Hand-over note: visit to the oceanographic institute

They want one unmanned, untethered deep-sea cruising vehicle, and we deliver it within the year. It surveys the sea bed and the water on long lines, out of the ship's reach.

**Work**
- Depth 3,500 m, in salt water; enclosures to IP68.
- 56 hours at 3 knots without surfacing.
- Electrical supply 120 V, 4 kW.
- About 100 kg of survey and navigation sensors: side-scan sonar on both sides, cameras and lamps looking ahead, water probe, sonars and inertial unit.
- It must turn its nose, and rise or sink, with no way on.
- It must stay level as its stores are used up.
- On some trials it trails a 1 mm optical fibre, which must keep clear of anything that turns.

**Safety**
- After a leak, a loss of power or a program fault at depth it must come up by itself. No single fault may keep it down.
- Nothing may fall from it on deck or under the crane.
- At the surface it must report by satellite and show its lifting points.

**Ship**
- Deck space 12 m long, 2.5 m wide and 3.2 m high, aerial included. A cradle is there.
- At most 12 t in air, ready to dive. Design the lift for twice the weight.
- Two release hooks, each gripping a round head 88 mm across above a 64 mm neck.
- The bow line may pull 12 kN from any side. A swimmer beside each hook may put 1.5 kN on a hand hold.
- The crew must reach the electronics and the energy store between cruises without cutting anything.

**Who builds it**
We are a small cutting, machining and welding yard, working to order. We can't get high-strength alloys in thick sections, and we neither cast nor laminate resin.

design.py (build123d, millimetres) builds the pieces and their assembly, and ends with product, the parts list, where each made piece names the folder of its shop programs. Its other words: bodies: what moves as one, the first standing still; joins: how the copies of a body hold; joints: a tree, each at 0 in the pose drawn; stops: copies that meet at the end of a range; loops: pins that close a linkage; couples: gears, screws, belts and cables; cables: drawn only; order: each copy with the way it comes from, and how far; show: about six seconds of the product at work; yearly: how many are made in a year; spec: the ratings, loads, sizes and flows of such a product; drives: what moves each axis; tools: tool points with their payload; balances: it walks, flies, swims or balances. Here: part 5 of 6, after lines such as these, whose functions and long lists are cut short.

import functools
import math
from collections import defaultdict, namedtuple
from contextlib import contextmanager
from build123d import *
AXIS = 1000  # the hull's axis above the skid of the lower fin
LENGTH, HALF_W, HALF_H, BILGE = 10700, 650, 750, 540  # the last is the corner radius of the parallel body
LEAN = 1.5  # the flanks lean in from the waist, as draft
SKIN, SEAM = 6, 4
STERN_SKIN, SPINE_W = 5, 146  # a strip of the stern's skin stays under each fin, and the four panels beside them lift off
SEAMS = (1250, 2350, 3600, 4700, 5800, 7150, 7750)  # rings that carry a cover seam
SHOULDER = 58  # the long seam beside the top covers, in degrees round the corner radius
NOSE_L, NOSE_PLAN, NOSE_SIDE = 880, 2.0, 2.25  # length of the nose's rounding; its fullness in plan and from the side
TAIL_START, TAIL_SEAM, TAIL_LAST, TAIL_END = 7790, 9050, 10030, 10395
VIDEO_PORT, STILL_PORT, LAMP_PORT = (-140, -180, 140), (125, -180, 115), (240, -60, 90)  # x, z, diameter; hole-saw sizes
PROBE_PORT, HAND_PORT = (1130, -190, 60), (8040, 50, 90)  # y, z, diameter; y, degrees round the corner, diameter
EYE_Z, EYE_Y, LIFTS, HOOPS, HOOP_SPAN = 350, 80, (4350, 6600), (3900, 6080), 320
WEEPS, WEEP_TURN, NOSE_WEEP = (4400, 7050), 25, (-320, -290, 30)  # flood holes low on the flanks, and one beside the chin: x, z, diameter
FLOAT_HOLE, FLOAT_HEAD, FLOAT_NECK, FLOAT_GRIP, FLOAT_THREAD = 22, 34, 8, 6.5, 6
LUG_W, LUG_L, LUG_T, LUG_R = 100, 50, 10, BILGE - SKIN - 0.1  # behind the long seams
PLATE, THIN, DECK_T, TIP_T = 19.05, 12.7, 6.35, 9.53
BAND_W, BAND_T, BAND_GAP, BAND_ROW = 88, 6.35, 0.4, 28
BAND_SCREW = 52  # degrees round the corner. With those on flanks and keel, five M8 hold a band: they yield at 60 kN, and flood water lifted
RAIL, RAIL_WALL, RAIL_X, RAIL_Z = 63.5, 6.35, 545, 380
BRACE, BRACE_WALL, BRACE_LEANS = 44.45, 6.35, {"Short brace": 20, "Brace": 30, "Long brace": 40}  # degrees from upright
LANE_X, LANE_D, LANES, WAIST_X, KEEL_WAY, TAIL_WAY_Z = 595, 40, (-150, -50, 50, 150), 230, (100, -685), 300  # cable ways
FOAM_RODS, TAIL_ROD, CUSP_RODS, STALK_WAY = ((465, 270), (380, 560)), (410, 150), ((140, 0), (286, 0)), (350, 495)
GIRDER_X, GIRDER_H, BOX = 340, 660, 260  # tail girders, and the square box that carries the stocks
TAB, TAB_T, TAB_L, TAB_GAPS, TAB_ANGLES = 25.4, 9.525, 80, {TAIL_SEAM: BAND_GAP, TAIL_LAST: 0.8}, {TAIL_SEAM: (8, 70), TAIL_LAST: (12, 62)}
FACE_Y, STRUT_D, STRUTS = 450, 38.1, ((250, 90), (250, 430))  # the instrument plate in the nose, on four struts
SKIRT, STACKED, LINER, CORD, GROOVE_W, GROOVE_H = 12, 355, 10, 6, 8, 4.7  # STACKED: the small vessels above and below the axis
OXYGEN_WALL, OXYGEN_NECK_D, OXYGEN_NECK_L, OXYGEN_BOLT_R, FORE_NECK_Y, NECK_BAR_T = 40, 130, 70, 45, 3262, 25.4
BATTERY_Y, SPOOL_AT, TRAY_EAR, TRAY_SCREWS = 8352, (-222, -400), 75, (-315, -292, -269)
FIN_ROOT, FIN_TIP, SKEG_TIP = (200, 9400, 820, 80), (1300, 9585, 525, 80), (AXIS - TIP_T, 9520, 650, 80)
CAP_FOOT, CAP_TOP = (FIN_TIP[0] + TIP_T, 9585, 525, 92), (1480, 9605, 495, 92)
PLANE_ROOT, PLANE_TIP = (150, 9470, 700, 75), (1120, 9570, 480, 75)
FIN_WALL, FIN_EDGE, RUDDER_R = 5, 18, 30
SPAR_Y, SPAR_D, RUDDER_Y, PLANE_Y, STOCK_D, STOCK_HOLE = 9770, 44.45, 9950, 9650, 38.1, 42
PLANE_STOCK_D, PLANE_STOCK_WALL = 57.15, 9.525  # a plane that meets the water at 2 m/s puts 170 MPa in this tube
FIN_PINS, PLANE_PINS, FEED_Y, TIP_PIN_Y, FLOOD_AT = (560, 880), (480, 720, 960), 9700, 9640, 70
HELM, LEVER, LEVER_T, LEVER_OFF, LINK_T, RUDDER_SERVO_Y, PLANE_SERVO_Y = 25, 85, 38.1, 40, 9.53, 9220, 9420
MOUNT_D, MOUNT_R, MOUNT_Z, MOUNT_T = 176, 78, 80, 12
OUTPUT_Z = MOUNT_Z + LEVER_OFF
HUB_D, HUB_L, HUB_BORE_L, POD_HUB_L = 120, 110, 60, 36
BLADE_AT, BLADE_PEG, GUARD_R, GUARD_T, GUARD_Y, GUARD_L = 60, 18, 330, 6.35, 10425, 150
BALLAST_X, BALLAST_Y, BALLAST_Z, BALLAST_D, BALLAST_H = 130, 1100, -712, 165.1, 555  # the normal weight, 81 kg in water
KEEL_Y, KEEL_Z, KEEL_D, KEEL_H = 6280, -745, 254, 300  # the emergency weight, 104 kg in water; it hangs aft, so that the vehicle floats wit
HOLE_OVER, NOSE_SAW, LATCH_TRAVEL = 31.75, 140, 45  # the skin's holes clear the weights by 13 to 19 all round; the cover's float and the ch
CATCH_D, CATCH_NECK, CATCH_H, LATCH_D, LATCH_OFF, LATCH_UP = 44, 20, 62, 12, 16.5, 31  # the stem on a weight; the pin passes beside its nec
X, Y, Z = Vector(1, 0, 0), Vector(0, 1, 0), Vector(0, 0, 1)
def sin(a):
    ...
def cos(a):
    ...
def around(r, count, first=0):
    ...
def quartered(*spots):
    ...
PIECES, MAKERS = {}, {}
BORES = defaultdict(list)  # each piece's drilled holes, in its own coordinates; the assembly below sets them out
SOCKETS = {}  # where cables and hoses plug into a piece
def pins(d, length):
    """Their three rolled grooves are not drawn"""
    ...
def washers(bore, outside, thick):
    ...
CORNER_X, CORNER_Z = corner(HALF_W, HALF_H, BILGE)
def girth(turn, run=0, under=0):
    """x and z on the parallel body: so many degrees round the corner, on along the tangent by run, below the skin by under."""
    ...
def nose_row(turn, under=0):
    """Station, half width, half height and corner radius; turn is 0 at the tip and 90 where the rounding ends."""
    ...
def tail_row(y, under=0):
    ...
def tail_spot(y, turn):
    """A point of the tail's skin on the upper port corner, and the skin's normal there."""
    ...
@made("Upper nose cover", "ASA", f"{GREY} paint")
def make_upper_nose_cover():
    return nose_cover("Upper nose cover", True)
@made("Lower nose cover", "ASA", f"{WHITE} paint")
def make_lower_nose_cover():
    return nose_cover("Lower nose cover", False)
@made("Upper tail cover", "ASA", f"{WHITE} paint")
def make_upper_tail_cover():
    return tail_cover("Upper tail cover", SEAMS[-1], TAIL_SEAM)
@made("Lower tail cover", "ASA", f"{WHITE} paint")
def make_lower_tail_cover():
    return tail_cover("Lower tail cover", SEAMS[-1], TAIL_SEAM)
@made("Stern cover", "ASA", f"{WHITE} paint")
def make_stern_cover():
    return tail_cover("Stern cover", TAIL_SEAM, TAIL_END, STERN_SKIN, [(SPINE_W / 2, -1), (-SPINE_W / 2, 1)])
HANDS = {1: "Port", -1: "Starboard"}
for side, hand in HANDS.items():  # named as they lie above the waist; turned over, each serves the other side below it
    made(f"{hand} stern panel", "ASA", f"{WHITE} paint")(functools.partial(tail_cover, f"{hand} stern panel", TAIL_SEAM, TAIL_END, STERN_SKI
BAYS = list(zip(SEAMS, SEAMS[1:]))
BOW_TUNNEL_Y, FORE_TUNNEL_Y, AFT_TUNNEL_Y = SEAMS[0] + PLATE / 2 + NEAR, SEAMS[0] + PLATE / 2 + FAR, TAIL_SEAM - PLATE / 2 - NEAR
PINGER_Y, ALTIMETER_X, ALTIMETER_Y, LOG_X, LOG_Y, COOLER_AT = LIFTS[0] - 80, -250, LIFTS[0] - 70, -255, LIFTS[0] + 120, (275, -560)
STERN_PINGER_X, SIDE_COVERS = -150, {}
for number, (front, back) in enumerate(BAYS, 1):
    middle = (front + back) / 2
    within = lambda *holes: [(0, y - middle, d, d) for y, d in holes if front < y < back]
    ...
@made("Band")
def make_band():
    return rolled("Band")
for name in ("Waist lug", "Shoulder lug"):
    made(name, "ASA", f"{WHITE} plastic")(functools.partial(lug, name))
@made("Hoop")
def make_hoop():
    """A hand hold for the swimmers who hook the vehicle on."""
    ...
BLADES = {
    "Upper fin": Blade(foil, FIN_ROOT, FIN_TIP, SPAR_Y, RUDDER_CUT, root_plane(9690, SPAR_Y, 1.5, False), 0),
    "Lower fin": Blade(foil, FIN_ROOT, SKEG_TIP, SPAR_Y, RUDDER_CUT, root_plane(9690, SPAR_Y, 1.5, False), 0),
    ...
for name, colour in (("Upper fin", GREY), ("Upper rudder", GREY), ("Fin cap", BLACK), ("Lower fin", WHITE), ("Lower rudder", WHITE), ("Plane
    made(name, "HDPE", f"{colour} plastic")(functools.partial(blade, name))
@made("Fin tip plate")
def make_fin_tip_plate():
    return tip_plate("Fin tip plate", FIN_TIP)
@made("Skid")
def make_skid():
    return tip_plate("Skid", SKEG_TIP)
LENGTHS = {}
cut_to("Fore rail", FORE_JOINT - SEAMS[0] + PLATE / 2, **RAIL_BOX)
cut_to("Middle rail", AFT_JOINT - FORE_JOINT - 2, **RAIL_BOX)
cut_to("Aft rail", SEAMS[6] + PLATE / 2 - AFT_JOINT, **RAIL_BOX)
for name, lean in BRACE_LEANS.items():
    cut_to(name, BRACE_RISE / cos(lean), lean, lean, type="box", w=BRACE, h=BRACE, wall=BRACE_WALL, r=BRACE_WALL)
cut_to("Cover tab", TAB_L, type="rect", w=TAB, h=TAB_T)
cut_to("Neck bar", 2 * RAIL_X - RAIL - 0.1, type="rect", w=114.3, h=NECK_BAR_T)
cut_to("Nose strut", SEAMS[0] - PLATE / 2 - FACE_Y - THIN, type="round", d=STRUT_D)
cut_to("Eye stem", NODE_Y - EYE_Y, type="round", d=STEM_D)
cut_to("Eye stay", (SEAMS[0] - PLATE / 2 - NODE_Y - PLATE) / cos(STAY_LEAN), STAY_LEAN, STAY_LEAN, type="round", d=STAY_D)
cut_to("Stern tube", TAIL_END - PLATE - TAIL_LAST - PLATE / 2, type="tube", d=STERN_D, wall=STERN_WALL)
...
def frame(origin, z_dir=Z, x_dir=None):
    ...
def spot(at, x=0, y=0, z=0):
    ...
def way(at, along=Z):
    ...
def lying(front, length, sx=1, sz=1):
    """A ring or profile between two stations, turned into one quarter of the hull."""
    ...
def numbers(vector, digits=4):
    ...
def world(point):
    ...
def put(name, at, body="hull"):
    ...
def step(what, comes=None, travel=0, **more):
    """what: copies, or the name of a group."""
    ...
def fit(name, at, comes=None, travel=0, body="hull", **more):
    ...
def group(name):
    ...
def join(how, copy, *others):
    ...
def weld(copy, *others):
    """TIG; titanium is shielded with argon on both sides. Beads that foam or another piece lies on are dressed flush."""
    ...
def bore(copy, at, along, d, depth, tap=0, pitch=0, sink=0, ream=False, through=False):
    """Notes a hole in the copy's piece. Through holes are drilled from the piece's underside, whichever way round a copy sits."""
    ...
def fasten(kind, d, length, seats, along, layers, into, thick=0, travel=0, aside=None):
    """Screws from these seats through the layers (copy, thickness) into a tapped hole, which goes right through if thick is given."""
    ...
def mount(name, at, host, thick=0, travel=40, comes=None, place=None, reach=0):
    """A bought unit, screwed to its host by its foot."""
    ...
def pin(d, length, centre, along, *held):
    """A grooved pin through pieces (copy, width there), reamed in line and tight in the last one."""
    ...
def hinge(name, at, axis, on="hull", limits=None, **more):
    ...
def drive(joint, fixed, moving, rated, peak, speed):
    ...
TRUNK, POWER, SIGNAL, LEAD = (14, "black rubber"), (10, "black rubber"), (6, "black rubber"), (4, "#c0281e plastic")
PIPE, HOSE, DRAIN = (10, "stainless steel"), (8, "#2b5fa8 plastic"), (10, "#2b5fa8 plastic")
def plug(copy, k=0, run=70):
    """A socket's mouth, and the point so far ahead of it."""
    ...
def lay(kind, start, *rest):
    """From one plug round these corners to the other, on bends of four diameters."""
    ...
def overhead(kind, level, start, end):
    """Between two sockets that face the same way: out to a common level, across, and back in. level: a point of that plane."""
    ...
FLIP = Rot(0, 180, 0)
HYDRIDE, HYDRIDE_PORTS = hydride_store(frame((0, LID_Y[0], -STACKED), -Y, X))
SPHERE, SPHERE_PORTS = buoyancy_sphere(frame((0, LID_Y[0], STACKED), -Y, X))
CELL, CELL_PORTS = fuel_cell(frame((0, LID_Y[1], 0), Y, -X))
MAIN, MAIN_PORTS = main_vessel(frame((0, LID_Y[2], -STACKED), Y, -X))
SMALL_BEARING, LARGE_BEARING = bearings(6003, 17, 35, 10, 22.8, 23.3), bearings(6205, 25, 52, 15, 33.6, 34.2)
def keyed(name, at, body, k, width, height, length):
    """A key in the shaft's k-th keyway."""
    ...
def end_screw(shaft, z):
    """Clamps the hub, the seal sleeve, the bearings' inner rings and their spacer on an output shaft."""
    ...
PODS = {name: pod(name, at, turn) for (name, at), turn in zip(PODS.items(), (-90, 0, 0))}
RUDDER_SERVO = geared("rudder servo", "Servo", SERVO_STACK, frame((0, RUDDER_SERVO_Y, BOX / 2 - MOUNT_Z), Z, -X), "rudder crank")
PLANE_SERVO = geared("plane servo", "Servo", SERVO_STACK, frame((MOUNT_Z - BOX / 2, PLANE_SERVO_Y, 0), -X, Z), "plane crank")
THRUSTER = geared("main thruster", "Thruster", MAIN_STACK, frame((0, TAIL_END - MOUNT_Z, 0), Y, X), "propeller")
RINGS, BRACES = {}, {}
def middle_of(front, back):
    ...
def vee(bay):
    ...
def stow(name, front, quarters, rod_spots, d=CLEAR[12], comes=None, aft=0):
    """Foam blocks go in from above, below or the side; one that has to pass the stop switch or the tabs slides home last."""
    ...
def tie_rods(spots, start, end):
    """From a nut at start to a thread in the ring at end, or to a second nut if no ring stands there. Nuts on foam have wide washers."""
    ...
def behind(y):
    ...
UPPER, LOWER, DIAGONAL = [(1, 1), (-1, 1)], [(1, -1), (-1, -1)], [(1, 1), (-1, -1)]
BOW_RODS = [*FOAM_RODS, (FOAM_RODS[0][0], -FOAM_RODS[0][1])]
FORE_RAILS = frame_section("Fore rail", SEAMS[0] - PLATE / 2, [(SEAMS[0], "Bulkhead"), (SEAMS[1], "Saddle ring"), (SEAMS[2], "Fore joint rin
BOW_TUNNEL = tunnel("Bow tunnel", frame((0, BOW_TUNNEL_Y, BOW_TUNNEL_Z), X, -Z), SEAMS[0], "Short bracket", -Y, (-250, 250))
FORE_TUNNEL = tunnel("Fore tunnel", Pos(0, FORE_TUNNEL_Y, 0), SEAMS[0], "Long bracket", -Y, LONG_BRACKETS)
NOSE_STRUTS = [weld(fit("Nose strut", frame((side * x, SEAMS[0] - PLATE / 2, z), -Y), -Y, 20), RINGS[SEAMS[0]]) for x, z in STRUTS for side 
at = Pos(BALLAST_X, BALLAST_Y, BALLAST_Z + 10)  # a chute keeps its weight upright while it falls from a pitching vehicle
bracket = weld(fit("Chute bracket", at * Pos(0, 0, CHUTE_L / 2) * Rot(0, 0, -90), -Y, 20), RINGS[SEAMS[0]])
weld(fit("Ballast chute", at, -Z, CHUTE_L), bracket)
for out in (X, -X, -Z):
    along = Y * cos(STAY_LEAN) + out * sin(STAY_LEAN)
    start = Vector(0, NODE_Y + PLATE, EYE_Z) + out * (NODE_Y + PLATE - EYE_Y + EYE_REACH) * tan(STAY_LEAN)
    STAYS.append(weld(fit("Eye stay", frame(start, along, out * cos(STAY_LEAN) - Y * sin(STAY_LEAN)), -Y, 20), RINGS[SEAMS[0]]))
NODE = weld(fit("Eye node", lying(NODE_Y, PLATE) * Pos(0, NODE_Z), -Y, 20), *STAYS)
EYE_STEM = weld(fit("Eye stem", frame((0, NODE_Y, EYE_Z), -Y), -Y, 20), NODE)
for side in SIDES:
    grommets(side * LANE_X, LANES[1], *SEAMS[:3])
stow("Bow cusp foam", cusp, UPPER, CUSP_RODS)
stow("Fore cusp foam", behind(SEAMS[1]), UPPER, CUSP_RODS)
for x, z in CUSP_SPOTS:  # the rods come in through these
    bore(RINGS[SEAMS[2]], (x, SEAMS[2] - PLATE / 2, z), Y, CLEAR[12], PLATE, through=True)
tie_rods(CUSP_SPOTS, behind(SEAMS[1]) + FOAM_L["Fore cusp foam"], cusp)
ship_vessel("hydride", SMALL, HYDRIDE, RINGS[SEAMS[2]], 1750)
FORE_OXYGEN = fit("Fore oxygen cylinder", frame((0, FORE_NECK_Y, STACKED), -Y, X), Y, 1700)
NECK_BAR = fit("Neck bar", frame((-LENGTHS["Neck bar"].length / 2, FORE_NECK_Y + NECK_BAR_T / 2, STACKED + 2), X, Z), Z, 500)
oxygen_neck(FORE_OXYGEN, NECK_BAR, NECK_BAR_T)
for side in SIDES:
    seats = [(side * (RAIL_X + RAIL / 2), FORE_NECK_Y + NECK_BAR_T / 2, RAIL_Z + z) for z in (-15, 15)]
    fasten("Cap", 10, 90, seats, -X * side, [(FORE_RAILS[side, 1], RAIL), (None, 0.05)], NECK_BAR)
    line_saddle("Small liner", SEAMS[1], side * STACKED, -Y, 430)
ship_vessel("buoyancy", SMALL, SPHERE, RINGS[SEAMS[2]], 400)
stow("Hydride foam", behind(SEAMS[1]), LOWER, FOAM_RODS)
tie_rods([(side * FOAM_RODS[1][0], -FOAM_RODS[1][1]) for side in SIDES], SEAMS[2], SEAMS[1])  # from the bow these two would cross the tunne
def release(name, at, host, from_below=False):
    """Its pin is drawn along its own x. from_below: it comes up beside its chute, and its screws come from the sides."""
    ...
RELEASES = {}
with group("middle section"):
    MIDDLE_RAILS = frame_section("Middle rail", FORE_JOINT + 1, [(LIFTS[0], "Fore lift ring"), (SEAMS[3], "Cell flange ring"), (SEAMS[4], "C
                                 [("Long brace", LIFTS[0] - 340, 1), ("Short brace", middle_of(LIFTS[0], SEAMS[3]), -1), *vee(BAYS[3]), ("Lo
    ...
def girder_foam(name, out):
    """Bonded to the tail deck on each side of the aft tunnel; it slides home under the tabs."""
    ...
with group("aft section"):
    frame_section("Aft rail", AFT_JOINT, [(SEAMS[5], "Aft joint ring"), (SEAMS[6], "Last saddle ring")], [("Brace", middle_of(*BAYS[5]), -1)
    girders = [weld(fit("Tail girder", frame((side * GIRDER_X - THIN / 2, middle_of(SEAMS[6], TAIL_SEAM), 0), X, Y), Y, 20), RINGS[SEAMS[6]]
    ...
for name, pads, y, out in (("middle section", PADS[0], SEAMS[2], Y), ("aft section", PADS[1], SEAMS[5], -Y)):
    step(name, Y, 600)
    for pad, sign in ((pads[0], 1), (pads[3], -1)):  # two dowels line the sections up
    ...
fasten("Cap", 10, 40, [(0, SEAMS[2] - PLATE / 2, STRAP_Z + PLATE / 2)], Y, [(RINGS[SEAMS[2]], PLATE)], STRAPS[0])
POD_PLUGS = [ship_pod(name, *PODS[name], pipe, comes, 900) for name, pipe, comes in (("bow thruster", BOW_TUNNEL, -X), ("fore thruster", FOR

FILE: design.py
def steering(name, servo):
    """The servo's crank, a link and a tiller make a parallelogram. Returns the stock and its angle sensor."""
    (unit, housing, shaft), size = servo, STOCKS[name]
    at, crank_body, link_body = housing.at, shaft.body, f"{name} link"
    out, across = way(at), way(at, X)
    near, far = WALLS[tuple(numbers(out))], WALLS[tuple(numbers(-out))]
    step(crank_body.replace("crank", "servo"), out, 220)
    fasten("Cap", 8, 25, [spot(at, x, y, MOUNT_Z + MOUNT_T) for x, y in around(MOUNT_R, 6)], -out, [(housing, MOUNT_T)], near, THIN)
    keyed(shaft.name, at, crank_body, 0, 8, 7, 36)
    crank = fit("Crank", at * Pos(0, 0, OUTPUT_Z), out, 50, crank_body)
    bore(crank, crank.at.position, out, 25, LEVER_T, ream=True, through=True)
    end_screw(shaft, OUTPUT_Z + LEVER_T)
    faces = [frame(Y * size.y + side * out * BOX / 2, side * out, -across * side) for side in SIDES]
    for wall, face in zip((near, far), faces):
        bore(wall, face.position, -way(face), size.seat + 1, THIN, through=True)
        bush = fit(size.bush, face, way(face), 20)
        seats = [put(washers(6.4, 18, 1.6), face * Pos(x, y, 10)) for x, y in around(size.seat / 2 + 11, 4, 45)]
        step(seats, way(face), 40)
        fasten("Cap", 6, 22, [spot(washer.at, z=1.6) for washer in seats], -way(face), [(None, 1.6), (bush, 10)], wall, THIN)
    stock = fit(size.name, frame(Y * size.y - out * size.end, out, across), out, size.end + 200, name)
    tiller = fit(size.tiller, frame(spot(faces[0], z=LEVER_OFF), out, across), out, 1200, name)
    bore(tiller, tiller.at.position, out, size.d + 0.4, LEVER_T, through=True)
    pin(10, size.hub, spot(tiller.at, z=LEVER_T / 2), way(at, Y), (tiller, size.hub), (stock, size.d))
    eyes = [spot(arm.at, -LEVER, 0, LEVER_T) for arm in (crank, tiller)]
    rod = fit(size.link, frame((eyes[0] + eyes[1]) / 2 + out * 0.2, out, Y), out, 20, link_body)
    for arm, eye in zip((crank, tiller), eyes):
        bore(rod, eye + out * 0.2, out, 12.03, LINK_T, ream=True, through=True)
        bore(arm, eye, -out, 10, 0, tap=19)
        fit("Link pin", frame(eye + out * 10, out), out, 30, arm.body)
    collar = fit(size.collar, faces[1] * Pos(0, 0, LEVER_OFF), -out, 1200, name)
    fasten("Set", 8, 16, [spot(collar.at, 0, size.d / 2 + 16, 9)], -way(collar.at, Y), [], collar)
    sensor = mount("Angle sensor", frame(faces[1].position, -out, Y.cross(out)) * Pos(size.hub / 2 + 40, 0), far, THIN)
    hinge(crank_body, at.position, out, limits=[-HELM, HELM])
    hinge(name, Y * size.y, out, limits=[-HELM, HELM])
    hinge(link_body, eyes[0], out, crank_body, [-HELM, HELM])
    LOOPS.append({"between": [link_body, name], "at": world(eyes[1]), "axis": numbers(out)})
    drive(crank_body, unit.stator, unit.rotor, 137, 200, 8)  # the driver limits the peak
    return stock, sensor


RUDDER_STOCK, RUDDER_SENSOR = steering("rudder", RUDDER_SERVO)
PLANE_STOCK, PLANE_SENSOR = steering("planes", PLANE_SERVO)

# ---- battery, sensors and junction boxes
fore_face = lambda y, x, z, x_dir=X: frame((x, y - PLATE / 2, z), -Y, x_dir)
aft_face = lambda y, x, z, x_dir=-X: frame((x, y + PLATE / 2, z), Y, x_dir)
BATTERY = mount("Battery", frame((0, BATTERY_Y + THIN, -STACKED), Y, -X), TRAY, THIN, 600, -Z)
MANIFOLD = mount("Oxygen manifold", aft_face(SEAMS[2], -410, -190), RINGS[SEAMS[2]], PLATE)
BOXES = list(zip(SIDES, ("Motor driver", "Junction box")))  # each driver stands by its motors, so that a trunk carries only the supply and the bus
BOW_BOXES = [mount(name, fore_face(SEAMS[0], side * 360, -275, -X), RINGS[SEAMS[0]], PLATE) for side, name in BOXES]
MID_BOXES = [mount(name, frame((side * (RAIL_X - RAIL / 2), SEAMS[2] + 380, -RAIL_Z), -X * side, Z * side), MIDDLE_RAILS[side, -1], RAIL_WALL) for side, name in BOXES]
STERN_BOXES = [mount(name, aft_face(TAIL_SEAM, side * 250, 0), RINGS[TAIL_SEAM], PLATE) for side, name in BOXES]
COMPENSATORS = [mount("Compensator", fore_face(y, *place), RINGS[y], PLATE) for y, *place in ((SEAMS[0], 500, -220, Z), (TAIL_SEAM, 235, -380))]
at = aft_face(SEAMS[2], 410, -190, Z)  # one for each driver, with the motors that share its oil
COMPENSATORS.append(mount("Compensator", at, RINGS[SEAMS[2]], PLATE, place=fit("Compensator", at, path=[numbers(Y * 8), numbers(X * 350)])))
at = fore_face(TAIL_SEAM, *SPOOL_AT, X - Z)  # with the compensator and the battery, the spool lies under the lower tail cover
SPOOL = mount("Fibre spool", at, RINGS[TAIL_SEAM], PLATE, place=fit("Fibre spool", at, path=[numbers(-Y * 45), numbers(-Z * 70), numbers(-X * 400 - Z * 250)]), reach=380)
COOLER = mount("Sea cooler", aft_face(LIFTS[0], *COOLER_AT), RINGS[LIFTS[0]], PLATE, 45)
for copy, y in ((SPOOL, TAIL_SEAM), (COOLER, LIFTS[0])):
    for (u, v, _), _ in SOCKETS[copy.name]:
        bore(RINGS[y], spot(copy.at, u, v), -way(copy.at), 22, PLATE, through=True)
PROBE = mount("Water probe", fore_face(SEAMS[0], PROBE_X, PROBE_PORT[1]), RINGS[SEAMS[0]], PLATE)
LOG = mount("Doppler log", aft_face(LIFTS[0], LOG_X, -570), RINGS[LIFTS[0]], PLATE, 250, -Z)
PINGERS = [mount("Transponder", fore_face(LIFTS[0], 0, -690), RINGS[LIFTS[0]], PLATE, 400, -Z)]  # this one is wet while the vehicle floats
at = aft_face(TAIL_SEAM, STERN_PINGER_X, 480, X)  # this one looks up at the ship, from above the skin

PINGERS.append(mount("Transponder", at, RINGS[TAIL_SEAM], PLATE, place=fit("Transponder", at, path=[numbers(Y * 50), numbers(Z * 400)])))
mount("Beacon", aft_face(TAIL_SEAM, STERN_PINGER_X, -530), RINGS[TAIL_SEAM], PLATE)
ALTIMETER = mount("Altimeter", fore_face(LIFTS[0], ALTIMETER_X, -610), RINGS[LIFTS[0]], PLATE)
stop_x, stop_z = girth(HAND_PORT[1], under=48)
STOP, DECK_SOCKET = (mount(name, aft_face(SEAMS[6], -sz * stop_x, sz * stop_z, (-sz * cos(HAND_PORT[1]), 0, sz * sin(HAND_PORT[1]))), RINGS[SEAMS[6]], PLATE)
                     for name, sz in (("Stop switch", 1), ("Deck socket", -1)))
SCANNERS = []
for side in SIDES:
    at = frame((side * (RAIL_X + BRACE / 2), middle_of(*BAYS[3]), SCAN_Z), X * side, -Z * side)
    SCANNERS.append(fit("Side-scan array", at, X * side, 60))
    for _, y, sense in vee(BAYS[3]):
        fasten("Cap", 6, 35, [spot(at, 0, sense * SCAN_SCREW, SCAN_T)], -X * side, [(SCANNERS[-1], SCAN_T)], BRACES[y, side], BRACE_WALL)

release("normal", fore_face(SEAMS[0], BALLAST_X, BALLAST_Z + BALLAST_H + LATCH_UP), RINGS[SEAMS[0]])


# ---- the bow's and the tail's foam, threaded on rods
join("glue", fit("Bracket foam", lying(SEAMS[0] + PLATE / 2 + 0.1, FOAM_L["Bracket foam"]), path=[numbers(X * 300), numbers(Z * 1000)]), RINGS[SEAMS[0]])
stow("Bow foam", behind(SEAMS[0]), UPPER, BOW_RODS)
cheeks = stow("Tunnel foam", behind(SEAMS[0]) + BOW_FOAM_L, UPPER, BOW_RODS)
join("glue", fit("Slot foam", lying(FORE_TUNNEL_Y + 142, FOAM_L["Slot foam"]), Z, 1500), cheeks[0])
stow("Cheek foam", behind(SEAMS[0]) + BOW_FOAM_L + TUNNEL_FOAM_L, UPPER, BOW_RODS)
stow("Cylinder foam", behind(SEAMS[1]), UPPER, FOAM_RODS)
stow("Sphere foam", FORE_NECK_Y + NECK_BAR_T + 0.5, UPPER, FOAM_RODS)
tie_rods([(side * x, z) for x, z in BOW_RODS for side in SIDES], SEAMS[0], SEAMS[2])
join("glue", RINGS[LIFTS[0]], *stow("Bilge foam", LIFTS[0] - PLATE / 2 - 0.1 - FOAM_L["Bilge foam"], LOWER, ()))
girder_foam("Girder foam", Z)
for name, sz in (("Upper stern foam", 1), ("Lower stern foam", -1)):
    path = [numbers(Vector(-10, TAB_SLIDE, -14 * sz)), numbers((X + Z * sz) * 500)]
    join("glue", fit(name, lying(TAIL_SEAM + PLATE / 2 + 0.1, STERN_FOAM_L, 1, sz), path=path), RINGS[TAIL_SEAM])
for k, name, quarters, slide in (*((2, f"{HANDS[side]} tail foam", [(side, 1)], -TAB_SLIDE) for side in SIDES), (0, "Tail foam 1", DIAGONAL, TAIL_FOAM_L - 20), (1, "Tail foam 2", DIAGONAL, 0)):
    front = behind(SEAMS[6]) + k * TAIL_FOAM_L
    copy = stow(name, front, quarters, [(TAIL_ROD[0], sz * TAIL_ROD[1]) for sz in SIDES], aft=slide)[0]
    for x, z, d in ([(385, 548, 180)], [(*STALK_WAY, 24)], [])[k]:  # room for the deck socket, the stop switch and their cables
        bore(copy, (x, front, -z), Y, d, TAIL_FOAM_L, through=True)
    if quarters == [(-1, 1)]:
        bore(copy, (-300, front, 430), Y, 190, 100)
tie_rods(quartered(TAIL_ROD), TAIL_SEAM, SEAMS[6])
for name, front, stations, over in FLANKS:
    for side, copy in zip(SIDES, stow(name, front, DIAGONAL if over else UPPER, ())):
        out = X * side
        for y in stations:
            washer = fit(washers(8.4, 24, 2), frame((side * (RAIL_X + BRACE / 2 + FLANK_SEAT), y, 0), out), out, 40)
            fasten("Cap", 8, 50, [spot(washer.at, z=2)], -out, [(None, 2), (copy, FLANK_SEAT)], BRACES[y, side], BRACE_WALL)

# ---- the nose
front = SEAMS[0] - PLATE / 2 - 0.3 - NOSE_FOAM_L
for name, y, ways in (("Brow foam", front, [(*place, 30) for place in FOAM_RODS]), ("Nose foam", front - 0.3 - NOSE_FOAM_L, [(*FOAM_RODS[0], 30), (*LAMP_PORT[:2], 30), (132, VIDEO_PORT[1], 50)])):
    copies = stow(name, y, UPPER, STRUTS, STRUT_D + 0.9, -Y)
    for x, z, d in ways:  # for the rods, which draw out forward, and for the cables of lamps and cameras
        bore(copies[0], (x, y, z), Y, d, NOSE_FOAM_L, through=True)
with group("instruments"):
    FACE = fit("Instrument plate", lying(FACE_Y, THIN))
    LOOKERS = []
    for name, x, z in (("Lamp", *LAMP_PORT[:2]), ("Lamp", -LAMP_PORT[0], LAMP_PORT[1]), ("Video camera", *VIDEO_PORT[:2]), ("Still camera", *STILL_PORT[:2]), ("Homing sonar", 0, 495), ("Forward sonar", 0, -345)):
        bore(FACE, (x, FACE_Y, z), Y, 24, THIN, through=True)
        LOOKERS.append(mount(name, frame((x, FACE_Y, z), -Y, X), FACE, THIN, reach=FACE_Y))
step("instruments", -Y, FACE_Y)
for strut in NOSE_STRUTS:
    fasten("Cap", 12, 30, [spot(strut.at, z=LENGTHS["Nose strut"].length + THIN)], Y, [(FACE, THIN)], strut)

# ---- bands and covers
BANDS = {}
OVER = {1: Location(), -1: FLIP}  # an upper piece, and the same turned over
ON_FLANK = lambda z: (LEAN, (z - CORNER_Z - BILGE * sin(LEAN)) / cos(LEAN))  # degrees round the corner, and the run along the flat
SIDE_SCREWS, TOP_SCREWS = [ON_FLANK(40), (20, 0), (54, 0)], [(62, 0), (84, 0)]


def on_skin(turn, run, y, sx, sz, under=0):
    x, z = girth(turn, run, under)
    return Vector(sx * x, y, sz * z), -Vector(sx * cos(turn), 0, sz * sin(turn))


def floating(cover, seat, out, host, thick):
    """A cover screw, seated on the host under the cover."""
    bore(cover, seat + out * FLOAT_GRIP, -out, FLOAT_HOLE, FLOAT_GRIP, through=True)
    bore(host, seat, -out, 6, thick, tap=thick, through=True)
    fit("Cover screw", frame(seat, out), out, 20)


def screw_cover(cover, rows, places, sides, sz):
    """rows: (seam, 1 on its aft side or -1 before it)."""
    for turn, run in places:
        for sx in sides:
            for seam, side in rows:
                seat, along = on_skin(turn, run, seam + side * BAND_ROW, sx, sz, SKIN + BAND_GAP)
                floating(cover, seat, -along, BANDS[seam, sz], BAND_T)


def screw_to_tabs(cover, y, side, sz, thick, hands=(1, 0, -1)):
    """At the stern ring the cover is held fast; elsewhere it floats."""
    for sx, tab_side, tab in TABS[y]:
        if tab_side == sz and sx in hands:
            seat, out = spot(tab.at, 0, TAB_T / 2, TAB_L / 2 + side * BAND_ROW), way(tab.at, Y)
            if y == TAIL_LAST:
                fasten("Sunk", 6, 16, [seat + out * (thick + TAB_GAPS[y])], -out, [(cover, thick), (None, TAB_GAPS[y])], tab, TAB_T)
            else:
                floating(cover, seat, out, tab, TAB_T)


def with_lugs(name, at, lug_name, places, comes, travel):
    """A cover goes on with lugs bonded behind its upper edge. places: a point of the seam's skin, the normal there, and the way round the hull."""
    with group(f"{name.lower()} {len(PLACES[name]) + 1}") as label:
        cover = fit(name, at)
        lugs = [fit(lug_name, frame(point - out * (BILGE - LUG_R), out, up), -out, 20) for point, out, up in places]
        join("glue", cover, *lugs)
    step(label, comes, travel)
    return cover, lugs


def screw_to_lugs(cover, lugs):
    for copy in lugs:
        turn = math.degrees(math.asin(BAND_ROW / LUG_R))
        seat = spot(copy.at, BAND_ROW, 0, LUG_R * (cos(turn) - 1))
        if copy.name == "Waist lug":  # square to the flat of the flank
            turn, seat = LEAN, seat + way(copy.at) * 0.1
        floating(cover, seat, way(copy.at, (sin(turn), 0, cos(turn))), copy, LUG_T)


def on_waist(row, at, sink=0.1):
    """Both sides of the waist. row: the hull's lines, taken at this place; sink: room for their curve."""
    (y0, a0, *_), (y, a, *_), (y1, a1, *_) = (row(at + nudge) for nudge in (-0.1, 0, 0.1))
    normals = [Vector(side * (y1 - y0), a0 - a1).normalized() for side in SIDES]
    return [(Vector(side * a, y) - out * sink, out, Z) for side, out in zip(SIDES, normals)]


for y in SEAMS:
    for sz in SIDES:
        BANDS[y, sz] = fit("Band", Pos(0, y) * OVER[sz], Z * sz, 800)
        for turn, run, sx in (*((*place, side) for place in (ON_FLANK(100), (BAND_SCREW, 0)) for side in SIDES), (90, CORNER_X - 70, sz)):
            seat, along = on_skin(turn, run, y, sx, sz, SKIN + BAND_GAP)
            fasten("Sunk", 8, 25, [seat], along, [(BANDS[y, sz], BAND_T), (None, 0.1)], RINGS[y])

for number, (front, back) in enumerate(BAYS, 1):
    middle, rows = Pos(0, middle_of(front, back)), [(front, 1), (back, -1)]
    stations = [middle_of(front, back) + k * ((back - front) // 7) for k in (SIDES if back - front > 1000 else (0,))]
    belly, waist = with_lugs(f"Belly cover {number}", middle * FLIP, "Waist lug", [place for y in stations for place in on_waist(lambda y: (y, HALF_W), y)], -Z, 900)
    screw_cover(belly, rows, SIDE_SCREWS[:2] + TOP_SCREWS, SIDES, -1)
    shoulder = []
    for k, side in enumerate(SIDES):
        places = [(point, -along, Vector(-side * sin(SHOULDER), 0, cos(SHOULDER))) for point, along in (on_skin(SHOULDER, 0, y, side, 1) for y in stations)]
        flank, lugs = with_lugs(SIDE_COVERS[number, side], middle * Rot(0, 0, 90 - 90 * side), "Shoulder lug", places, X * side, 300)
        screw_cover(flank, rows, SIDE_SCREWS, [side], 1)
        screw_to_lugs(flank, waist[k::2])
        shoulder += lugs
    top = fit(f"Top cover {number}", middle, Z, 300)
    screw_cover(top, rows, TOP_SCREWS, SIDES, 1)
    screw_to_lugs(top, shoulder)

NOSE, TAIL = {}, {}
NOSE[-1], nose_lugs = with_lugs("Lower nose cover", FLIP, "Waist lug", on_waist(nose_row, 66, 0.35) + on_waist(lambda y: (y, HALF_W), NOSE_L + 70), -Y, 1300)
TAIL[-1], tail_lugs = with_lugs("Lower tail cover", Pos(0, SEAMS[-1]) * FLIP, "Waist lug", on_waist(tail_row, middle_of(SEAMS[-1], TAIL_SEAM), 0.15), -Z, 800)
NOSE[1], TAIL[1] = fit("Upper nose cover", OVER[1], -Y, 1300), fit("Upper tail cover", Pos(0, SEAMS[-1]), Z, 800)
screw_to_lugs(NOSE[1], nose_lugs)
screw_to_lugs(TAIL[1], tail_lugs)
for sz, tail in TAIL.items():
    screw_cover(NOSE[sz], [(SEAMS[0], -1)], SIDE_SCREWS + TOP_SCREWS, SIDES, sz)
    screw_cover(tail, [(SEAMS[-1], 1)], SIDE_SCREWS[:2] + TOP_SCREWS, SIDES, sz)
    screw_to_tabs(tail, TAIL_SEAM, -1, sz, SKIN)
    for x, y in [(0, 0), *around(72, 6)]:  # the aft tunnel's mouth
        bore(tail, (x, AFT_TUNNEL_Y + y, sz * HALF_H), -Z * sz, 60, 200)
    point, normal = (Vector(-sz * v.X, v.Y, sz * v.Z) for v in tail_spot(*HAND_PORT[:2]))
    bore(tail, point + normal * 5, -normal, HAND_PORT[2], 20)  # over the stop switch, and under the deck socket
    stern = fit("Stern cover", Pos(0, TAIL_SEAM) * OVER[sz], Z * sz, 1600)
    for y in TABS:
        screw_to_tabs(stern, y, 1, sz, STERN_SKIN, [0])
    for y, d in ((FEED_Y, 20), (SPAR_Y, 47), (RUDDER_Y, STOCK_HOLE)):
        bore(stern, (0, y, sz * 450), -Z * sz, d, 220)
for x, z, d in (VIDEO_PORT, STILL_PORT, LAMP_PORT, (-LAMP_PORT[0], *LAMP_PORT[1:])):
    bore(NOSE[-1], (x, -5, z), Y, d, 140)
bore(NOSE[-1], (-HALF_W - 5, *PROBE_PORT[:2]), X, PROBE_PORT[2], 30)
bore(NOSE[-1], (NOSE_WEEP[0], 100, NOSE_WEEP[1]), Y, NOSE_WEEP[2], 140)
bore(NOSE[1], (0, 0, EYE_Z), Y, 64, 140)
bore(EYE_STEM, (0, EYE_Y, EYE_Z), Y, 20, 0, tap=35)
at = frame((0, EYE_Y, EYE_Z), -Y, X)
step([put("Eye screw", at), put("Towing eye", at, "towing eye")], -Y, 40)
hinge("towing eye", at.position, Y, slack=True)


# ---- fins, rudders and planes
def pierce(copy, y, d):
    """In line through a hollow blade's root and tip."""
    shape, axis = BLADES[copy.name], way(copy.at)
    root = shape.seat.origin.Z - (y - shape.seat.origin.Y) * shape.seat.z_dir.Y / shape.seat.z_dir.Z
    bore(copy, spot(copy.at, 0, y, round(root) - 15), axis, d, 40)
    bore(copy, spot(copy.at, 0, y, shape.tip[0]), -axis, d, 20)


def slip_on(name, at, shaft, shaft_d, heights, width, body="hull"):
    """A hollow blade goes onto its spar or stock, and is pinned through. It floods and drains by a second pair of holes."""
    copy = fit(name, at, way(at), 1400, body)
    pierce(copy, 0, shaft_d + 0.4)
    pierce(copy, *((FEED_Y - SPAR_Y, 22) if shaft is SPAR else (FLOOD_AT, 16)))
    for z in heights:
        pin(10, width, spot(at, z=z), way(at, X), (copy, width), (shaft, shaft_d))
    return copy


def tip(name, at, fin, feed_d):
    """The plate at a fin's tip carries the rudder stock's outer bush; a pin keeps it from turning on the spar."""
    comes, middle = way(fin.at), spot(at, 0, TIP_PIN_Y - SPAR_Y, TIP_T / 2)
    bore(fin, middle - comes * TIP_T / 2, -comes, 10, 15)
    with group(name.lower()):
        copy = fit(name, at)
        bore(copy, spot(at, 0, FEED_Y - SPAR_Y), Z, feed_d, TIP_T, through=True)
        bore(copy, spot(at, 0, TIP_PIN_Y - SPAR_Y), Z, 10, TIP_T, ream=True, through=True)
        join("press", fit(pins(10, 20), Pos(middle - Z * (10 if comes.Z > 0 else TIP_T / 2)), Z, 30), copy)
        bush_at = frame(spot(at, 0, RUDDER_Y - SPAR_Y, TIP_T / 2) - comes * TIP_T / 2, comes)
        bore(copy, bush_at.position, comes, 46, TIP_T, through=True)
        join("press", fit("Pintle bush", bush_at, -comes, 20), copy)
    step(name.lower(), comes, 200)
    return copy


FINS = {}
for sz, kind in zip(SIDES, ("Upper", "Lower")):
    FINS[sz] = slip_on(f"{kind} fin", Pos(0, SPAR_Y) * OVER[sz], SPAR, SPAR_D, FIN_PINS, 80)
    slip_on(f"{kind} rudder", Pos(0, RUDDER_Y) * OVER[sz], RUDDER_STOCK, STOCK_D, FIN_PINS, 2 * RUDDER_R, "rudder")
for side in SIDES:
    slip_on("Plane", frame((0, PLANE_Y, 0), X * side, -Z * side), PLANE_STOCK, PLANE_STOCK_D, PLANE_PINS, PLANE_TIP[3], "planes")
skid = tip("Skid", Pos(0, SPAR_Y, -AXIS), FINS[-1], 36)
fasten("Sunk", 12, 30, [(0, SPAR_Y, -AXIS)], Z, [(skid, TIP_T)], SPAR)
FAIRLEAD = fit("Fairlead", Pos(0, FEED_Y, -AXIS), -Z, 30)  # the fibre leaves here, 670 below the propeller's ring
join("glue", FAIRLEAD, skid)
plate_copy = tip("Fin tip plate", Pos(0, SPAR_Y, FIN_TIP[0]), FINS[1], 22)
cap = fit("Fin cap", Pos(0, SPAR_Y), Z, 200)
bore(plate_copy, (0, SPAR_Y, FIN_TIP[0]), Z, SPAR_D + 0.4, TIP_T, through=True)
for y, d in ((TIP_PIN_Y, 10), (SPAR_Y, SPAR_D + 0.4), (RUDDER_Y, STOCK_HOLE)):
    bore(cap, (0, y, CAP_FOOT[0]), Z, d, FIN_WALL, through=True)
pierce(cap, FEED_Y - SPAR_Y, 22)  # the aerial's cable
AERIAL = fit("Aerial", Pos(0, SPAR_Y, CAP_TOP[0]), Z, 40)
fasten("Cap", 12, 35, [(0, SPAR_Y, CAP_TOP[0] + 12)], -Z, [(AERIAL, 12), (cap, FIN_WALL)], SPAR)

# ---- main thruster, guard ring and propeller
thruster, housing, shaft = THRUSTER
step("main thruster", Y, 300)
with group("guard"):
    guard = fit("Guard hub", lying(TAIL_END + MOUNT_T, PLATE))
    struts = []
    for turn in range(45, 360, 90):
        out = Vector(cos(turn), 0, sin(turn))
        struts.append(weld(fit("Guard strut", frame(out * MOUNT_D / 2 + Y * (TAIL_END + MOUNT_T + 38.1 / 2), out, Y), out, 20), guard))
    weld(fit("Guard ring", frame((0, GUARD_Y, 0), Y, -Z), Y, 40), *struts)
step("guard", Y, 150)
fasten("Cap", 8, 50, [spot(housing.at, x, y, MOUNT_Z + MOUNT_T + PLATE) for x, y in around(MOUNT_R, 6)], -Y, [(guard, PLATE), (housing, MOUNT_T)], STERN, PLATE)
keyed(shaft.name, shaft.at, "propeller", 1, 8, 7, 40)
with group("propeller"):
    hub = fit("Propeller hub", shaft.at * Pos(0, 0, OUTPUT_Z), body="propeller")
    for turn in range(0, 360, 90):
        at = hub.at * Rot(0, 0, turn) * Pos(0, 0, BLADE_AT)
        bore(hub, spot(at, HUB_D / 2), -way(at, X), BLADE_PEG, BLADE_PEG + 1)
        weld(fit("Propeller blade", at, way(at, X), 30, "propeller"), hub)
step("propeller", Y, 200)
end_screw(shaft, OUTPUT_Z + HUB_BORE_L)
fit("Spinner", hub.at * Pos(0, 0, HUB_L), Y, 30, "propeller")
for turn in (30, 210):
    out = way(hub.at, (cos(turn), sin(turn), 0))
    fasten("Set", 8, 30, [spot(hub.at, z=HUB_L - 10) + out * (HUB_D / 2 - 0.05)], -out, [], hub)
hinge("propeller", shaft.at.position, Y)
drive("propeller", thruster.stator, thruster.rotor, 57, 80, 1800)

# ---- the stern's panels go on last, beside the fins: under them lie the servos, links, angle sensors, stern boxes and every plug of the stern
for sx, sz in QUARTERS:
    panel = fit(f"{HANDS[sx * sz]} stern panel", Pos(0, TAIL_SEAM) * OVER[sz], Z * sz, 700)
    for y in TABS:
        screw_to_tabs(panel, y, 1, sz, STERN_SKIN, [sx])
    bore(panel, (sx * 400, PLANE_Y, 0), -X * sx, round(PLANE_STOCK_D) + 5, 100)
    if sx < 0:  # for transponder and beacon; to port these holes vent and drain
        bore(panel, (STERN_PINGER_X, TAIL_SEAM + PLATE / 2 + PINGER_REACH, sz * 620), -Z * sz, 96 if sz > 0 else 60, 90)

for x, y in around((BALLAST_D + HOLE_OVER) / 2 + 3.5 - NOSE_SAW / 2, 6):  # a formed cover is opened by overlapping cuts of a hole saw
    bore(NOSE[-1], (BALLAST_X + x, BALLAST_Y + y, BALLAST_Z - 55), Z, NOSE_SAW, 110)
for name, piece, foot in (("emergency", "Keel weight", Vector(0, KEEL_Y, KEEL_Z)), ("normal", "Drop weight", Vector(BALLAST_X, BALLAST_Y, BALLAST_Z))):
    (_, latch), body, height = RELEASES[name], f"{name} ballast", LENGTHS[piece].length
    with group(body):
        weight = fit(piece, Pos(foot), body=body)
        neck = fit("Weight stem", Pos(foot + Z * height), Z, 20, body)  # its cone finds the bore, and its groove takes the pin whichever way it is turned
        fasten("Cap", 10, 80, [spot(neck.at, z=CATCH_H)], -Z, [(neck, CATCH_H)], weight)
    step(body, -Z, height + 120, aside={latch.label: numbers(way(latch.at, X) * LATCH_TRAVEL)})
    JOINTS.append({"name": f"{name} drop", "type": "slide", "on": "hull", "moves": body, "at": world(foot), "axis": [0, 0, -1], "range": [0, AXIS + foot.Z - 5],
                   "after": {f"{name} latch": LATCH_TRAVEL}, "comes_out": True, "holds_by": [latch.label, neck.label]})

# ================================================================ cables and pipes outside the vessels: power to port, signals to starboard
def along_lane(side, z, start, end):
    """Out through the waist gap in the foam at one station, and forward along a lane to another."""
    return [(side * LANE_X, start, math.copysign(10, z)), (side * LANE_X, start - 170, z), (side * LANE_X, end, z)]


def from_main(role, side, z, y, end):
    """From a plug on the main lid up to the waist at station y, and along a lane."""
    start = plug(MAIN_PORTS[role], 0, plug(MAIN_PORTS[role])[0].Y - y)
    return start, (start[0].X, y, math.copysign(10, z)), *along_lane(side, z, y, end)


NOSE_TURN, LID_TURN, STERN_TURN = 1020, 4010, 9250  # stations where cables turn in to their sockets
cell_end = lambda role, y=LID_TURN: plug(CELL_PORTS[role], 0, plug(CELL_PORTS[role])[0].Y - y)
for side, kind, bow, middle, stern in zip(SIDES, ("power", "signal"), BOW_BOXES, MID_BOXES, STERN_BOXES):
    last, x = len(SOCKETS[bow.name]) - 1, side * WAIST_X
    lay(TRUNK, *from_main(f"bow {kind}", side, -50, 6465, NOSE_TURN), plug(bow, 0, plug(bow)[0].Y - NOSE_TURN))
    lay(TRUNK, *from_main(f"middle {kind}", side, -150, 6510, 4230), (side * 320, 4230, -150), plug(middle, last, abs(plug(middle, 0, 0)[0].X) - 320))
    lay(TRUNK, plug(MAIN_PORTS[f"stern {kind}"], 0, 72), (x, 6630, -10), (x, 8620, -10), (x, 8720, TAIL_WAY_Z - 20), (x, STERN_TURN, TAIL_WAY_Z - 20), plug(stern, last, STERN_TURN - plug(stern, 0, 0)[0].Y))
lay(TRUNK, *from_main("cell", 1, 50, 6545, LID_TURN + 150), (LANE_X, LID_TURN - 70, 10), cell_end("power"))
lay(TRUNK, plug(MAIN_PORTS["battery"], 0, 72), (120, 6630, 10), (WAIST_X, 6760, 10), (WAIST_X - 10, 8560, 10), (190, 8720, 0), plug(BATTERY, 0, 75))
lay(POWER, plug(DECK_SOCKET, 0, 30), (STALK_WAY[0], 8170, -STALK_WAY[1]), (STALK_WAY[0], 8700, -STALK_WAY[1]), plug(BATTERY, 1, 55))
start = plug(RELEASES["emergency"][0], 0, 30)
lay(SIGNAL, start, (-100, start[1].Y, -366), (-100, 6560, -366), plug(MAIN_PORTS["emergency"], 0, 50))

# gases, water and oil
lay(PIPE, plug(FORE_OXYGEN, 0, 200), (-WAIST_X, 3450, 0), (-WAIST_X, 3740, 0), plug(MANIFOLD, 1, 120))
lay(PIPE, plug(AFT_OXYGEN, 0, 175), (-22, 6800, 98), (-22, 6680, 40), (-22, 6545, 10), *along_lane(-1, 50, 6545, 3950), (-LANE_X, 3850, 10), (-430, 3850, 10), plug(MANIFOLD, 0, 180))
lay(PIPE, plug(MANIFOLD, 2, 70), (-330, 3760, -60), (-280, LID_TURN - 20, 10), cell_end("oxygen", LID_TURN - 20))
for role, other, run in (("hydrogen", "hydrogen", 85), ("warm out", "warm in", 100), ("warm back", "warm out", 100)):
    lay(PIPE, plug(HYDRIDE_PORTS[other], 0, run), cell_end(role))
for role, end, y in (("to cooler", 0, 3970), ("cooled", 1, 3940)):
    lay(PIPE, plug(COOLER, end, 130), (220 + 30 * end, 4190, -260 + 30 * end), (220 + 30 * end, y, -110 + 40 * end), cell_end(role, y))
lay(PIPE, plug(SPHERE_PORTS["oil"], 0, 75), (300, 4170, 10), (LANE_X + 19, 4170, 10), (LANE_X + 19, 4210, 130), *along_lane(1, 150, 6572, 4290)[::-1], (0, 6572, 10), plug(BLADDER, 0, 69))

# bow
bow_level = lambda k: (0, NOSE_TURN - 12 * k, 0)
lay(POWER, POD_PLUGS[0], (-25, BOW_TUNNEL_Y, -300), (-25, NOSE_TURN - 50, -300), plug(BOW_BOXES[0], 7, 160))
lay(POWER, POD_PLUGS[1], (0, NOSE_TURN - 20, -270), plug(BOW_BOXES[0], 6, 130))
overhead(HOSE, bow_level(1), (COMPENSATORS[0], 0), (BOW_BOXES[0], 1))
overhead(SIGNAL, bow_level(2), (RELEASES["normal"][0], 0), (BOW_BOXES[1], 9))
for looker_copy, box, k in zip(LOOKERS, (0, 0, 1, 1, 1, 1), (3, 4, 5, 6, 7, 8)):
    start = plug(looker_copy, 0, 420 if looker_copy.name != "Homing sonar" else 40)
    lay(SIGNAL, start, *[(-21, 560, 440), (-21, 700, -60), (-21, 900, -60)] * (start[1].Z > 0), plug(BOW_BOXES[box], k, 190))
overhead(SIGNAL, bow_level(1), (PROBE, 0), (BOW_BOXES[1], 1))

# amidships
keel = lambda x, *stations: [(x, y, KEEL_WAY[1]) for y in stations]
lay(POWER, plug(TRIM_CASE, 0, 60), *keel(KEEL_WAY[0], plug(TRIM_CASE, 0, 60)[1].Y, 4150), plug(MID_BOXES[0], 6, 110))
lay(POWER, plug(SPHERE_PORTS["power"], 0, 75), (150, 4110, 170), (300, 4060, -100), plug(MID_BOXES[0], 5, 70))
lay(SIGNAL, plug(TRIM_SWITCHES[1], 0, 50), *keel(-KEEL_WAY[0] - 5, plug(TRIM_SWITCHES[1], 0, 50)[1].Y, 4160), plug(MID_BOXES[0], 4, 110))
lay(SIGNAL, plug(TRIM_SWITCHES[0], 0, 110), (100, 4130, -560), plug(MID_BOXES[0], 3, 90))
lay(SIGNAL, plug(LOG, 0, 60), (LOG_X, 4200, -400), plug(MID_BOXES[1], 8, 70))
lay(SIGNAL, plug(PINGERS[0], 0, 50), (-200, 4200, -450), plug(MID_BOXES[1], 7, 90))
lay(SIGNAL, plug(ALTIMETER, 0, 35), (ALTIMETER_X, 4170, -475), plug(MID_BOXES[1], 6, 130))
lay(HOSE, plug(COMPENSATORS[2], 0, 74), (320, 3854, -230), plug(MID_BOXES[0], 0, 83))
lay(SIGNAL, plug(HYDRIDE_PORTS["signal"], 0, 50), (-200, 4098, -370), plug(MID_BOXES[1], 5, 110))
lay(SIGNAL, plug(HYDRIDE_PORTS["hydrogen"], 2, 40), (-200, 4123, -300), plug(MID_BOXES[1], 4, 130))
for side, array, k in zip(SIDES, SCANNERS, (2, 3)):
    start = plug(array, 0, plug(array)[0].Y - 4210)
    lay(SIGNAL, start, (-360, 4210, SCAN_Z + 15 * side), plug(MID_BOXES[1], k, 60))
lay(SIGNAL, plug(FORE_OXYGEN, 1, 200), (-WAIST_X + 14, 3450, -12), (-WAIST_X + 14, 3760, -12), (-330, 3840, -200), plug(MID_BOXES[1], 0, 80))

# stern
through_tail = lambda x, z: [(x, 8960, TAIL_WAY_Z + z), (x, STERN_TURN + 20 + z, TAIL_WAY_Z + z)]
lay(POWER, POD_PLUGS[2], (WAIST_X - 30, AFT_TUNNEL_Y, 185), *through_tail(WAIST_X - 30, 20), plug(STERN_BOXES[0], 5, 120))
lay(POWER, plug(RUDDER_SERVO[0].plug, 0, 150), (200, RUDDER_SERVO_Y, -196), plug(STERN_BOXES[0], 1, 70))
lay(POWER, plug(PLANE_SERVO[0].plug, 0, 204), plug(STERN_BOXES[0], 4, 110))
lay(POWER, plug(thruster.plug, 0, 280), (200, 9872, 0), (230, 9700, 110), plug(STERN_BOXES[0], 3, 170))
bore(RINGS[TAIL_SEAM], (160, TAIL_SEAM - PLATE / 2, -290), Y, 22, PLATE, through=True)
lay(HOSE, plug(COMPENSATORS[1], 0, 60), (160, 8810, -290), (160, 9280, -290), plug(STERN_BOXES[0], 0, 110))
lay(HOSE, plug(SPOOL, 0, 80), (-90, 9450, -300), plug(FAIRLEAD, 0, 780))  # the fibre's guide tube
overhead(SIGNAL, (0, 9230, 0), (SPOOL, 1), (STERN_BOXES[1], 0))
lay(SIGNAL, plug(RUDDER_SENSOR, 0, 100), (-100, 9500, -200), plug(STERN_BOXES[1], 2, 120))
lay(SIGNAL, plug(PLANE_SENSOR, 0, 80), (166, 9500, 235), (-190, 9400, 235), plug(STERN_BOXES[1], 3, 150))
lay(SIGNAL, plug(AERIAL, 0, CAP_TOP[0] - 20 - 290), (-220, 9400, 250), plug(STERN_BOXES[1], 5, 135))
lay(SIGNAL, plug(STOP, 0, 30), (-STALK_WAY[0], 8170, STALK_WAY[1]), (-STALK_WAY[0], 8650, STALK_WAY[1]), (-WAIST_X - 35, 8670, TAIL_WAY_Z + 30), *through_tail(-WAIST_X - 20, 25), plug(STERN_BOXES[1], 6, 145))
lay(SIGNAL, plug(AFT_OXYGEN, 1, 160), (22, 6990, 113), (-WAIST_X, 6990, 12), (-WAIST_X, 8595, 12), (-WAIST_X + 22, 8700, TAIL_WAY_Z + 10), through_tail(-WAIST_X + 22, 10)[1], plug(STERN_BOXES[1], 7, 130))
lay(SIGNAL, plug(PINGERS[1], 0, 45), (STERN_PINGER_X - 20, 9250, 245), plug(STERN_BOXES[1], 8, 100))

for name, entry in PIECES.items():  # the tapped holes of bought units, and those that take the tie rods
    tapped = [hole for hole in BORES[name] if hole.tap]
    if tapped and ("bought" in entry or name in ("Saddle ring", "Fore joint ring", "Cell flange ring", "Last saddle ring")):
        entry["threads"] = entry.get("threads", []) + [
            {"male": False, "d": hole.d, "pitch": hole.pitch, "from": list(hole.at), "to": numbers(Vector(hole.at) + Vector(hole.along) * hole.tap)} for hole in tapped]


def copies(name):
    return [place * MAKERS[name]() for place in PLACES[name]]


if __name__ == "__main__":
    assembly = Compound(children=[
        *copies("Upper nose cover"),  # Upper nose cover
        *copies("Lower nose cover"),  # Lower nose cover
        *copies("Upper tail cover"),  # Upper tail cover
        *copies("Lower tail cover"),  # Lower tail cover
        *copies("Stern cover"),  # Stern cover
        *copies("Port stern panel"),  # Port stern panel
        *copies("Starboard stern panel"),  # Starboard stern panel
        *copies("Top cover 1"),  # Top cover 1
        *copies("Belly cover 1"),  # Belly cover 1
        *copies("Side cover 1100"),  # Side cover 1100
        *copies("Top cover 2"),  # Top cover 2
        *copies("Belly cover 2"),  # Belly cover 2
        *copies("Side cover 1250"),  # Side cover 1250
        *copies("Slotted cover 1250"),  # Slotted cover 1250
        *copies("Top cover 3"),  # Top cover 3
        *copies("Belly cover 3"),  # Belly cover 3
        *copies("Top cover 4"),  # Top cover 4
        *copies("Belly cover 4"),  # Belly cover 4
        *copies("Slotted cover 1100"),  # Slotted cover 1100
        *copies("Top cover 5"),  # Top cover 5
        *copies("Belly cover 5"),  # Belly cover 5
        *copies("Side cover 1350"),  # Side cover 1350
        *copies("Top cover 6"),  # Top cover 6
        *copies("Belly cover 6"),  # Belly cover 6
        *copies("Side cover 600"),  # Side cover 600
        *copies("Band"),  # Band
        *copies("Waist lug"),  # Waist lug
        *copies("Shoulder lug"),  # Shoulder lug
        *copies("Hoop"),  # Hoop
        *copies("Upper fin"),  # Upper fin
        *copies("Upper rudder"),  # Upper rudder
        *copies("Fin cap"),  # Fin cap
        *copies("Lower fin"),  # Lower fin
        *copies("Lower rudder"),  # Lower rudder
        *copies("Plane"),  # Plane
        *copies("Fin tip plate"),  # Fin tip plate
        *copies("Skid"),  # Skid
        *copies("Fore rail"),  # Fore rail
        *copies("Middle rail"),  # Middle rail
        *copies("Aft rail"),  # Aft rail
        *copies("Short brace"),  # Short brace
        *copies("Brace"),  # Brace
        *copies("Long brace"),  # Long brace
        *copies("Cover tab"),  # Cover tab
        *copies("Neck bar"),  # Neck bar
        *copies("Nose strut"),  # Nose strut
        *copies("Eye stem"),  # Eye stem
        *copies("Eye stay"),  # Eye stay
        *copies("Stern tube"),  # Stern tube
        *copies("Fin spar"),  # Fin spar
        *copies("Rudder stock"),  # Rudder stock
        *copies("Plane stock"),  # Plane stock
        *copies("Bow tunnel"),  # Bow tunnel
        *copies("Fore tunnel"),  # Fore tunnel
        *copies("Aft tunnel"),  # Aft tunnel
        *copies("Guard strut"),  # Guard strut
        *copies("Small shell"),  # Small shell
        *copies("Main shell"),  # Main shell
        *copies("Large shell"),  # Large shell
        *copies("Water tank"),  # Water tank
        *copies("Cell deck rib"),  # Cell deck rib
        *copies("Main deck rib"),  # Main deck rib
        *copies("Ballast chute"),  # Ballast chute
        *copies("Keel chute"),  # Keel chute
        *copies("Release seat"),  # Release seat
        *copies("Trim rail"),  # Trim rail
        *copies("Trim buffer"),  # Trim buffer
        *copies("Drop weight"),  # Drop weight
        *copies("Keel weight"),  # Keel weight
        *copies("Trim weight"),  # Trim weight
        *copies("Nose foam"),  # Nose foam
        *copies("Brow foam"),  # Brow foam
        *copies("Bow foam"),  # Bow foam
        *copies("Bracket foam"),  # Bracket foam
        *copies("Tunnel foam"),  # Tunnel foam
        *copies("Slot foam"),  # Slot foam
        *copies("Cheek foam"),  # Cheek foam
        *copies("Cylinder foam"),  # Cylinder foam
        *copies("Sphere foam"),  # Sphere foam
        *copies("Hydride foam"),  # Hydride foam
        *copies("Lid foam"),  # Lid foam
        *copies("Bilge foam"),  # Bilge foam
        *copies("Collar foam"),  # Collar foam
        *copies("Upper cell foam"),  # Upper cell foam
        *copies("Lower cell foam"),  # Lower cell foam
        *copies("Port upper dome foam"),  # Port upper dome foam
        *copies("Starboard upper dome foam"),  # Starboard upper dome foam
        *copies("Port lower dome foam"),  # Port lower dome foam
        *copies("Starboard lower dome foam"),  # Starboard lower dome foam
        *copies("Bladder foam"),  # Bladder foam
        *copies("Quarter foam"),  # Quarter foam
        *copies("Oxygen foam"),  # Oxygen foam
        *copies("Bow cusp foam"),  # Bow cusp foam
        *copies("Fore cusp foam"),  # Fore cusp foam
        *copies("Cusp foam"),  # Cusp foam
        *copies("Tail cusp foam"),  # Tail cusp foam
        *copies("Lower cusp foam"),  # Lower cusp foam
        *copies("Flank foam 1"),  # Flank foam 1
        *copies("Flank foam 2"),  # Flank foam 2
        *copies("Flank foam 3"),  # Flank foam 3
        *copies("Flank foam 4"),  # Flank foam 4
        *copies("Flank foam 5"),  # Flank foam 5
        *copies("Flank foam 6"),  # Flank foam 6
        *copies("Flank foam 7"),  # Flank foam 7
        *copies("Tail foam 1"),  # Tail foam 1
        *copies("Tail foam 2"),  # Tail foam 2
        *copies("Port tail foam"),  # Port tail foam
        *copies("Starboard tail foam"),  # Starboard tail foam
        *copies("Girder foam"),  # Girder foam
        *copies("Lower girder foam"),  # Lower girder foam
        *copies("Upper stern foam"),  # Upper stern foam
        *copies("Lower stern foam"),  # Lower stern foam
        *copies("Bulkhead"),  # Bulkhead
        *copies("Saddle ring"),  # Saddle ring
        *copies("Last saddle ring"),  # Last saddle ring
        *copies("Fore joint ring"),  # Fore joint ring
        *copies("Aft joint ring"),  # Aft joint ring
        *copies("Fore lift ring"),  # Fore lift ring
        *copies("Crown doubler"),  # Crown doubler
        *copies("Aft lift ring"),  # Aft lift ring
        *copies("Cell flange ring"),  # Cell flange ring
        *copies("Cell saddle ring"),  # Cell saddle ring
        *copies("Tail ring"),  # Tail ring
        *copies("Stern ring"),  # Stern ring
        *copies("Rail pad"),  # Rail pad
        *copies("Tail girder"),  # Tail girder
        *copies("Tail deck"),  # Tail deck
        *copies("Box lid"),  # Box lid
        *copies("Box side"),  # Box side
        *copies("Stern plate"),  # Stern plate
        *copies("Guard hub"),  # Guard hub
        *copies("Short bracket"),  # Short bracket
        *copies("Long bracket"),  # Long bracket
        *copies("Chute bracket"),  # Chute bracket
        *copies("Keel bracket"),  # Keel bracket
        *copies("Instrument plate"),  # Instrument plate
        *copies("Eye node"),  # Eye node
        *copies("Hoop strap"),  # Hoop strap
        *copies("Aft hoop strap"),  # Aft hoop strap
        *copies("Neck plate"),  # Neck plate
        *copies("Battery tray"),  # Battery tray
        *copies("Trim end plate"),  # Trim end plate
        *copies("Guard ring"),  # Guard ring
        *copies("Small liner"),  # Small liner
        *copies("Large liner"),  # Large liner
        *copies("Lift post"),  # Lift post
        *copies("Rack shoe"),  # Rack shoe
        *copies("Small head"),  # Small head
        *copies("Sphere head"),  # Sphere head
        *copies("Small lid head"),  # Small lid head
        *copies("Small flange"),  # Small flange
        *copies("Small lid flange"),  # Small lid flange
        *copies("Large head"),  # Large head
        *copies("Large lid head"),  # Large lid head
        *copies("Large flange"),  # Large flange
        *copies("Large lid flange"),  # Large lid flange
        *copies("Buoyancy boss"),  # Buoyancy boss
        *copies("Hydride boss"),  # Hydride boss
        *copies("Main boss"),  # Main boss
        *copies("Fuel cell boss"),  # Fuel cell boss
        *copies("Tank boss"),  # Tank boss
        *copies("Cell rack disc"),  # Cell rack disc
        *copies("Cell deck"),  # Cell deck
        *copies("Main rack disc"),  # Main rack disc
        *copies("Main deck"),  # Main deck
        *copies("Pump plate"),  # Pump plate
        *copies("Canister plate"),  # Canister plate
        *copies("Stack end plate"),  # Stack end plate
        *copies("Guard board"),  # Guard board
        *copies("Motor cap"),  # Motor cap
        *copies("Pod housing"),  # Pod housing
        *copies("Servo motor housing"),  # Servo motor housing
        *copies("Thruster motor housing"),  # Thruster motor housing
        *copies("Gear housing"),  # Gear housing
        *copies("Pod shaft"),  # Pod shaft
        *copies("Servo motor shaft"),  # Servo motor shaft
        *copies("Thruster motor shaft"),  # Thruster motor shaft
        *copies("Servo output shaft"),  # Servo output shaft
        *copies("Propeller shaft"),  # Propeller shaft
        *copies("Bearing spacer"),  # Bearing spacer
        *copies("Seal sleeve"),  # Seal sleeve
        *copies("End washer"),  # End washer
        *copies("Weight stem"),  # Weight stem
        *copies("Spinner"),  # Spinner
        *copies("Stock bush"),  # Stock bush
        *copies("Plane bush"),  # Plane bush
        *copies("Pintle bush"),  # Pintle bush
        *copies("Rail bush"),  # Rail bush
        *copies("Screw bush"),  # Screw bush
        *copies("Propeller hub"),  # Propeller hub
        *copies("Propeller blade"),  # Propeller blade
        *copies("Tunnel propeller"),  # Tunnel propeller
        *copies("Spider"),  # Spider
        *copies("Clamp ring"),  # Clamp ring
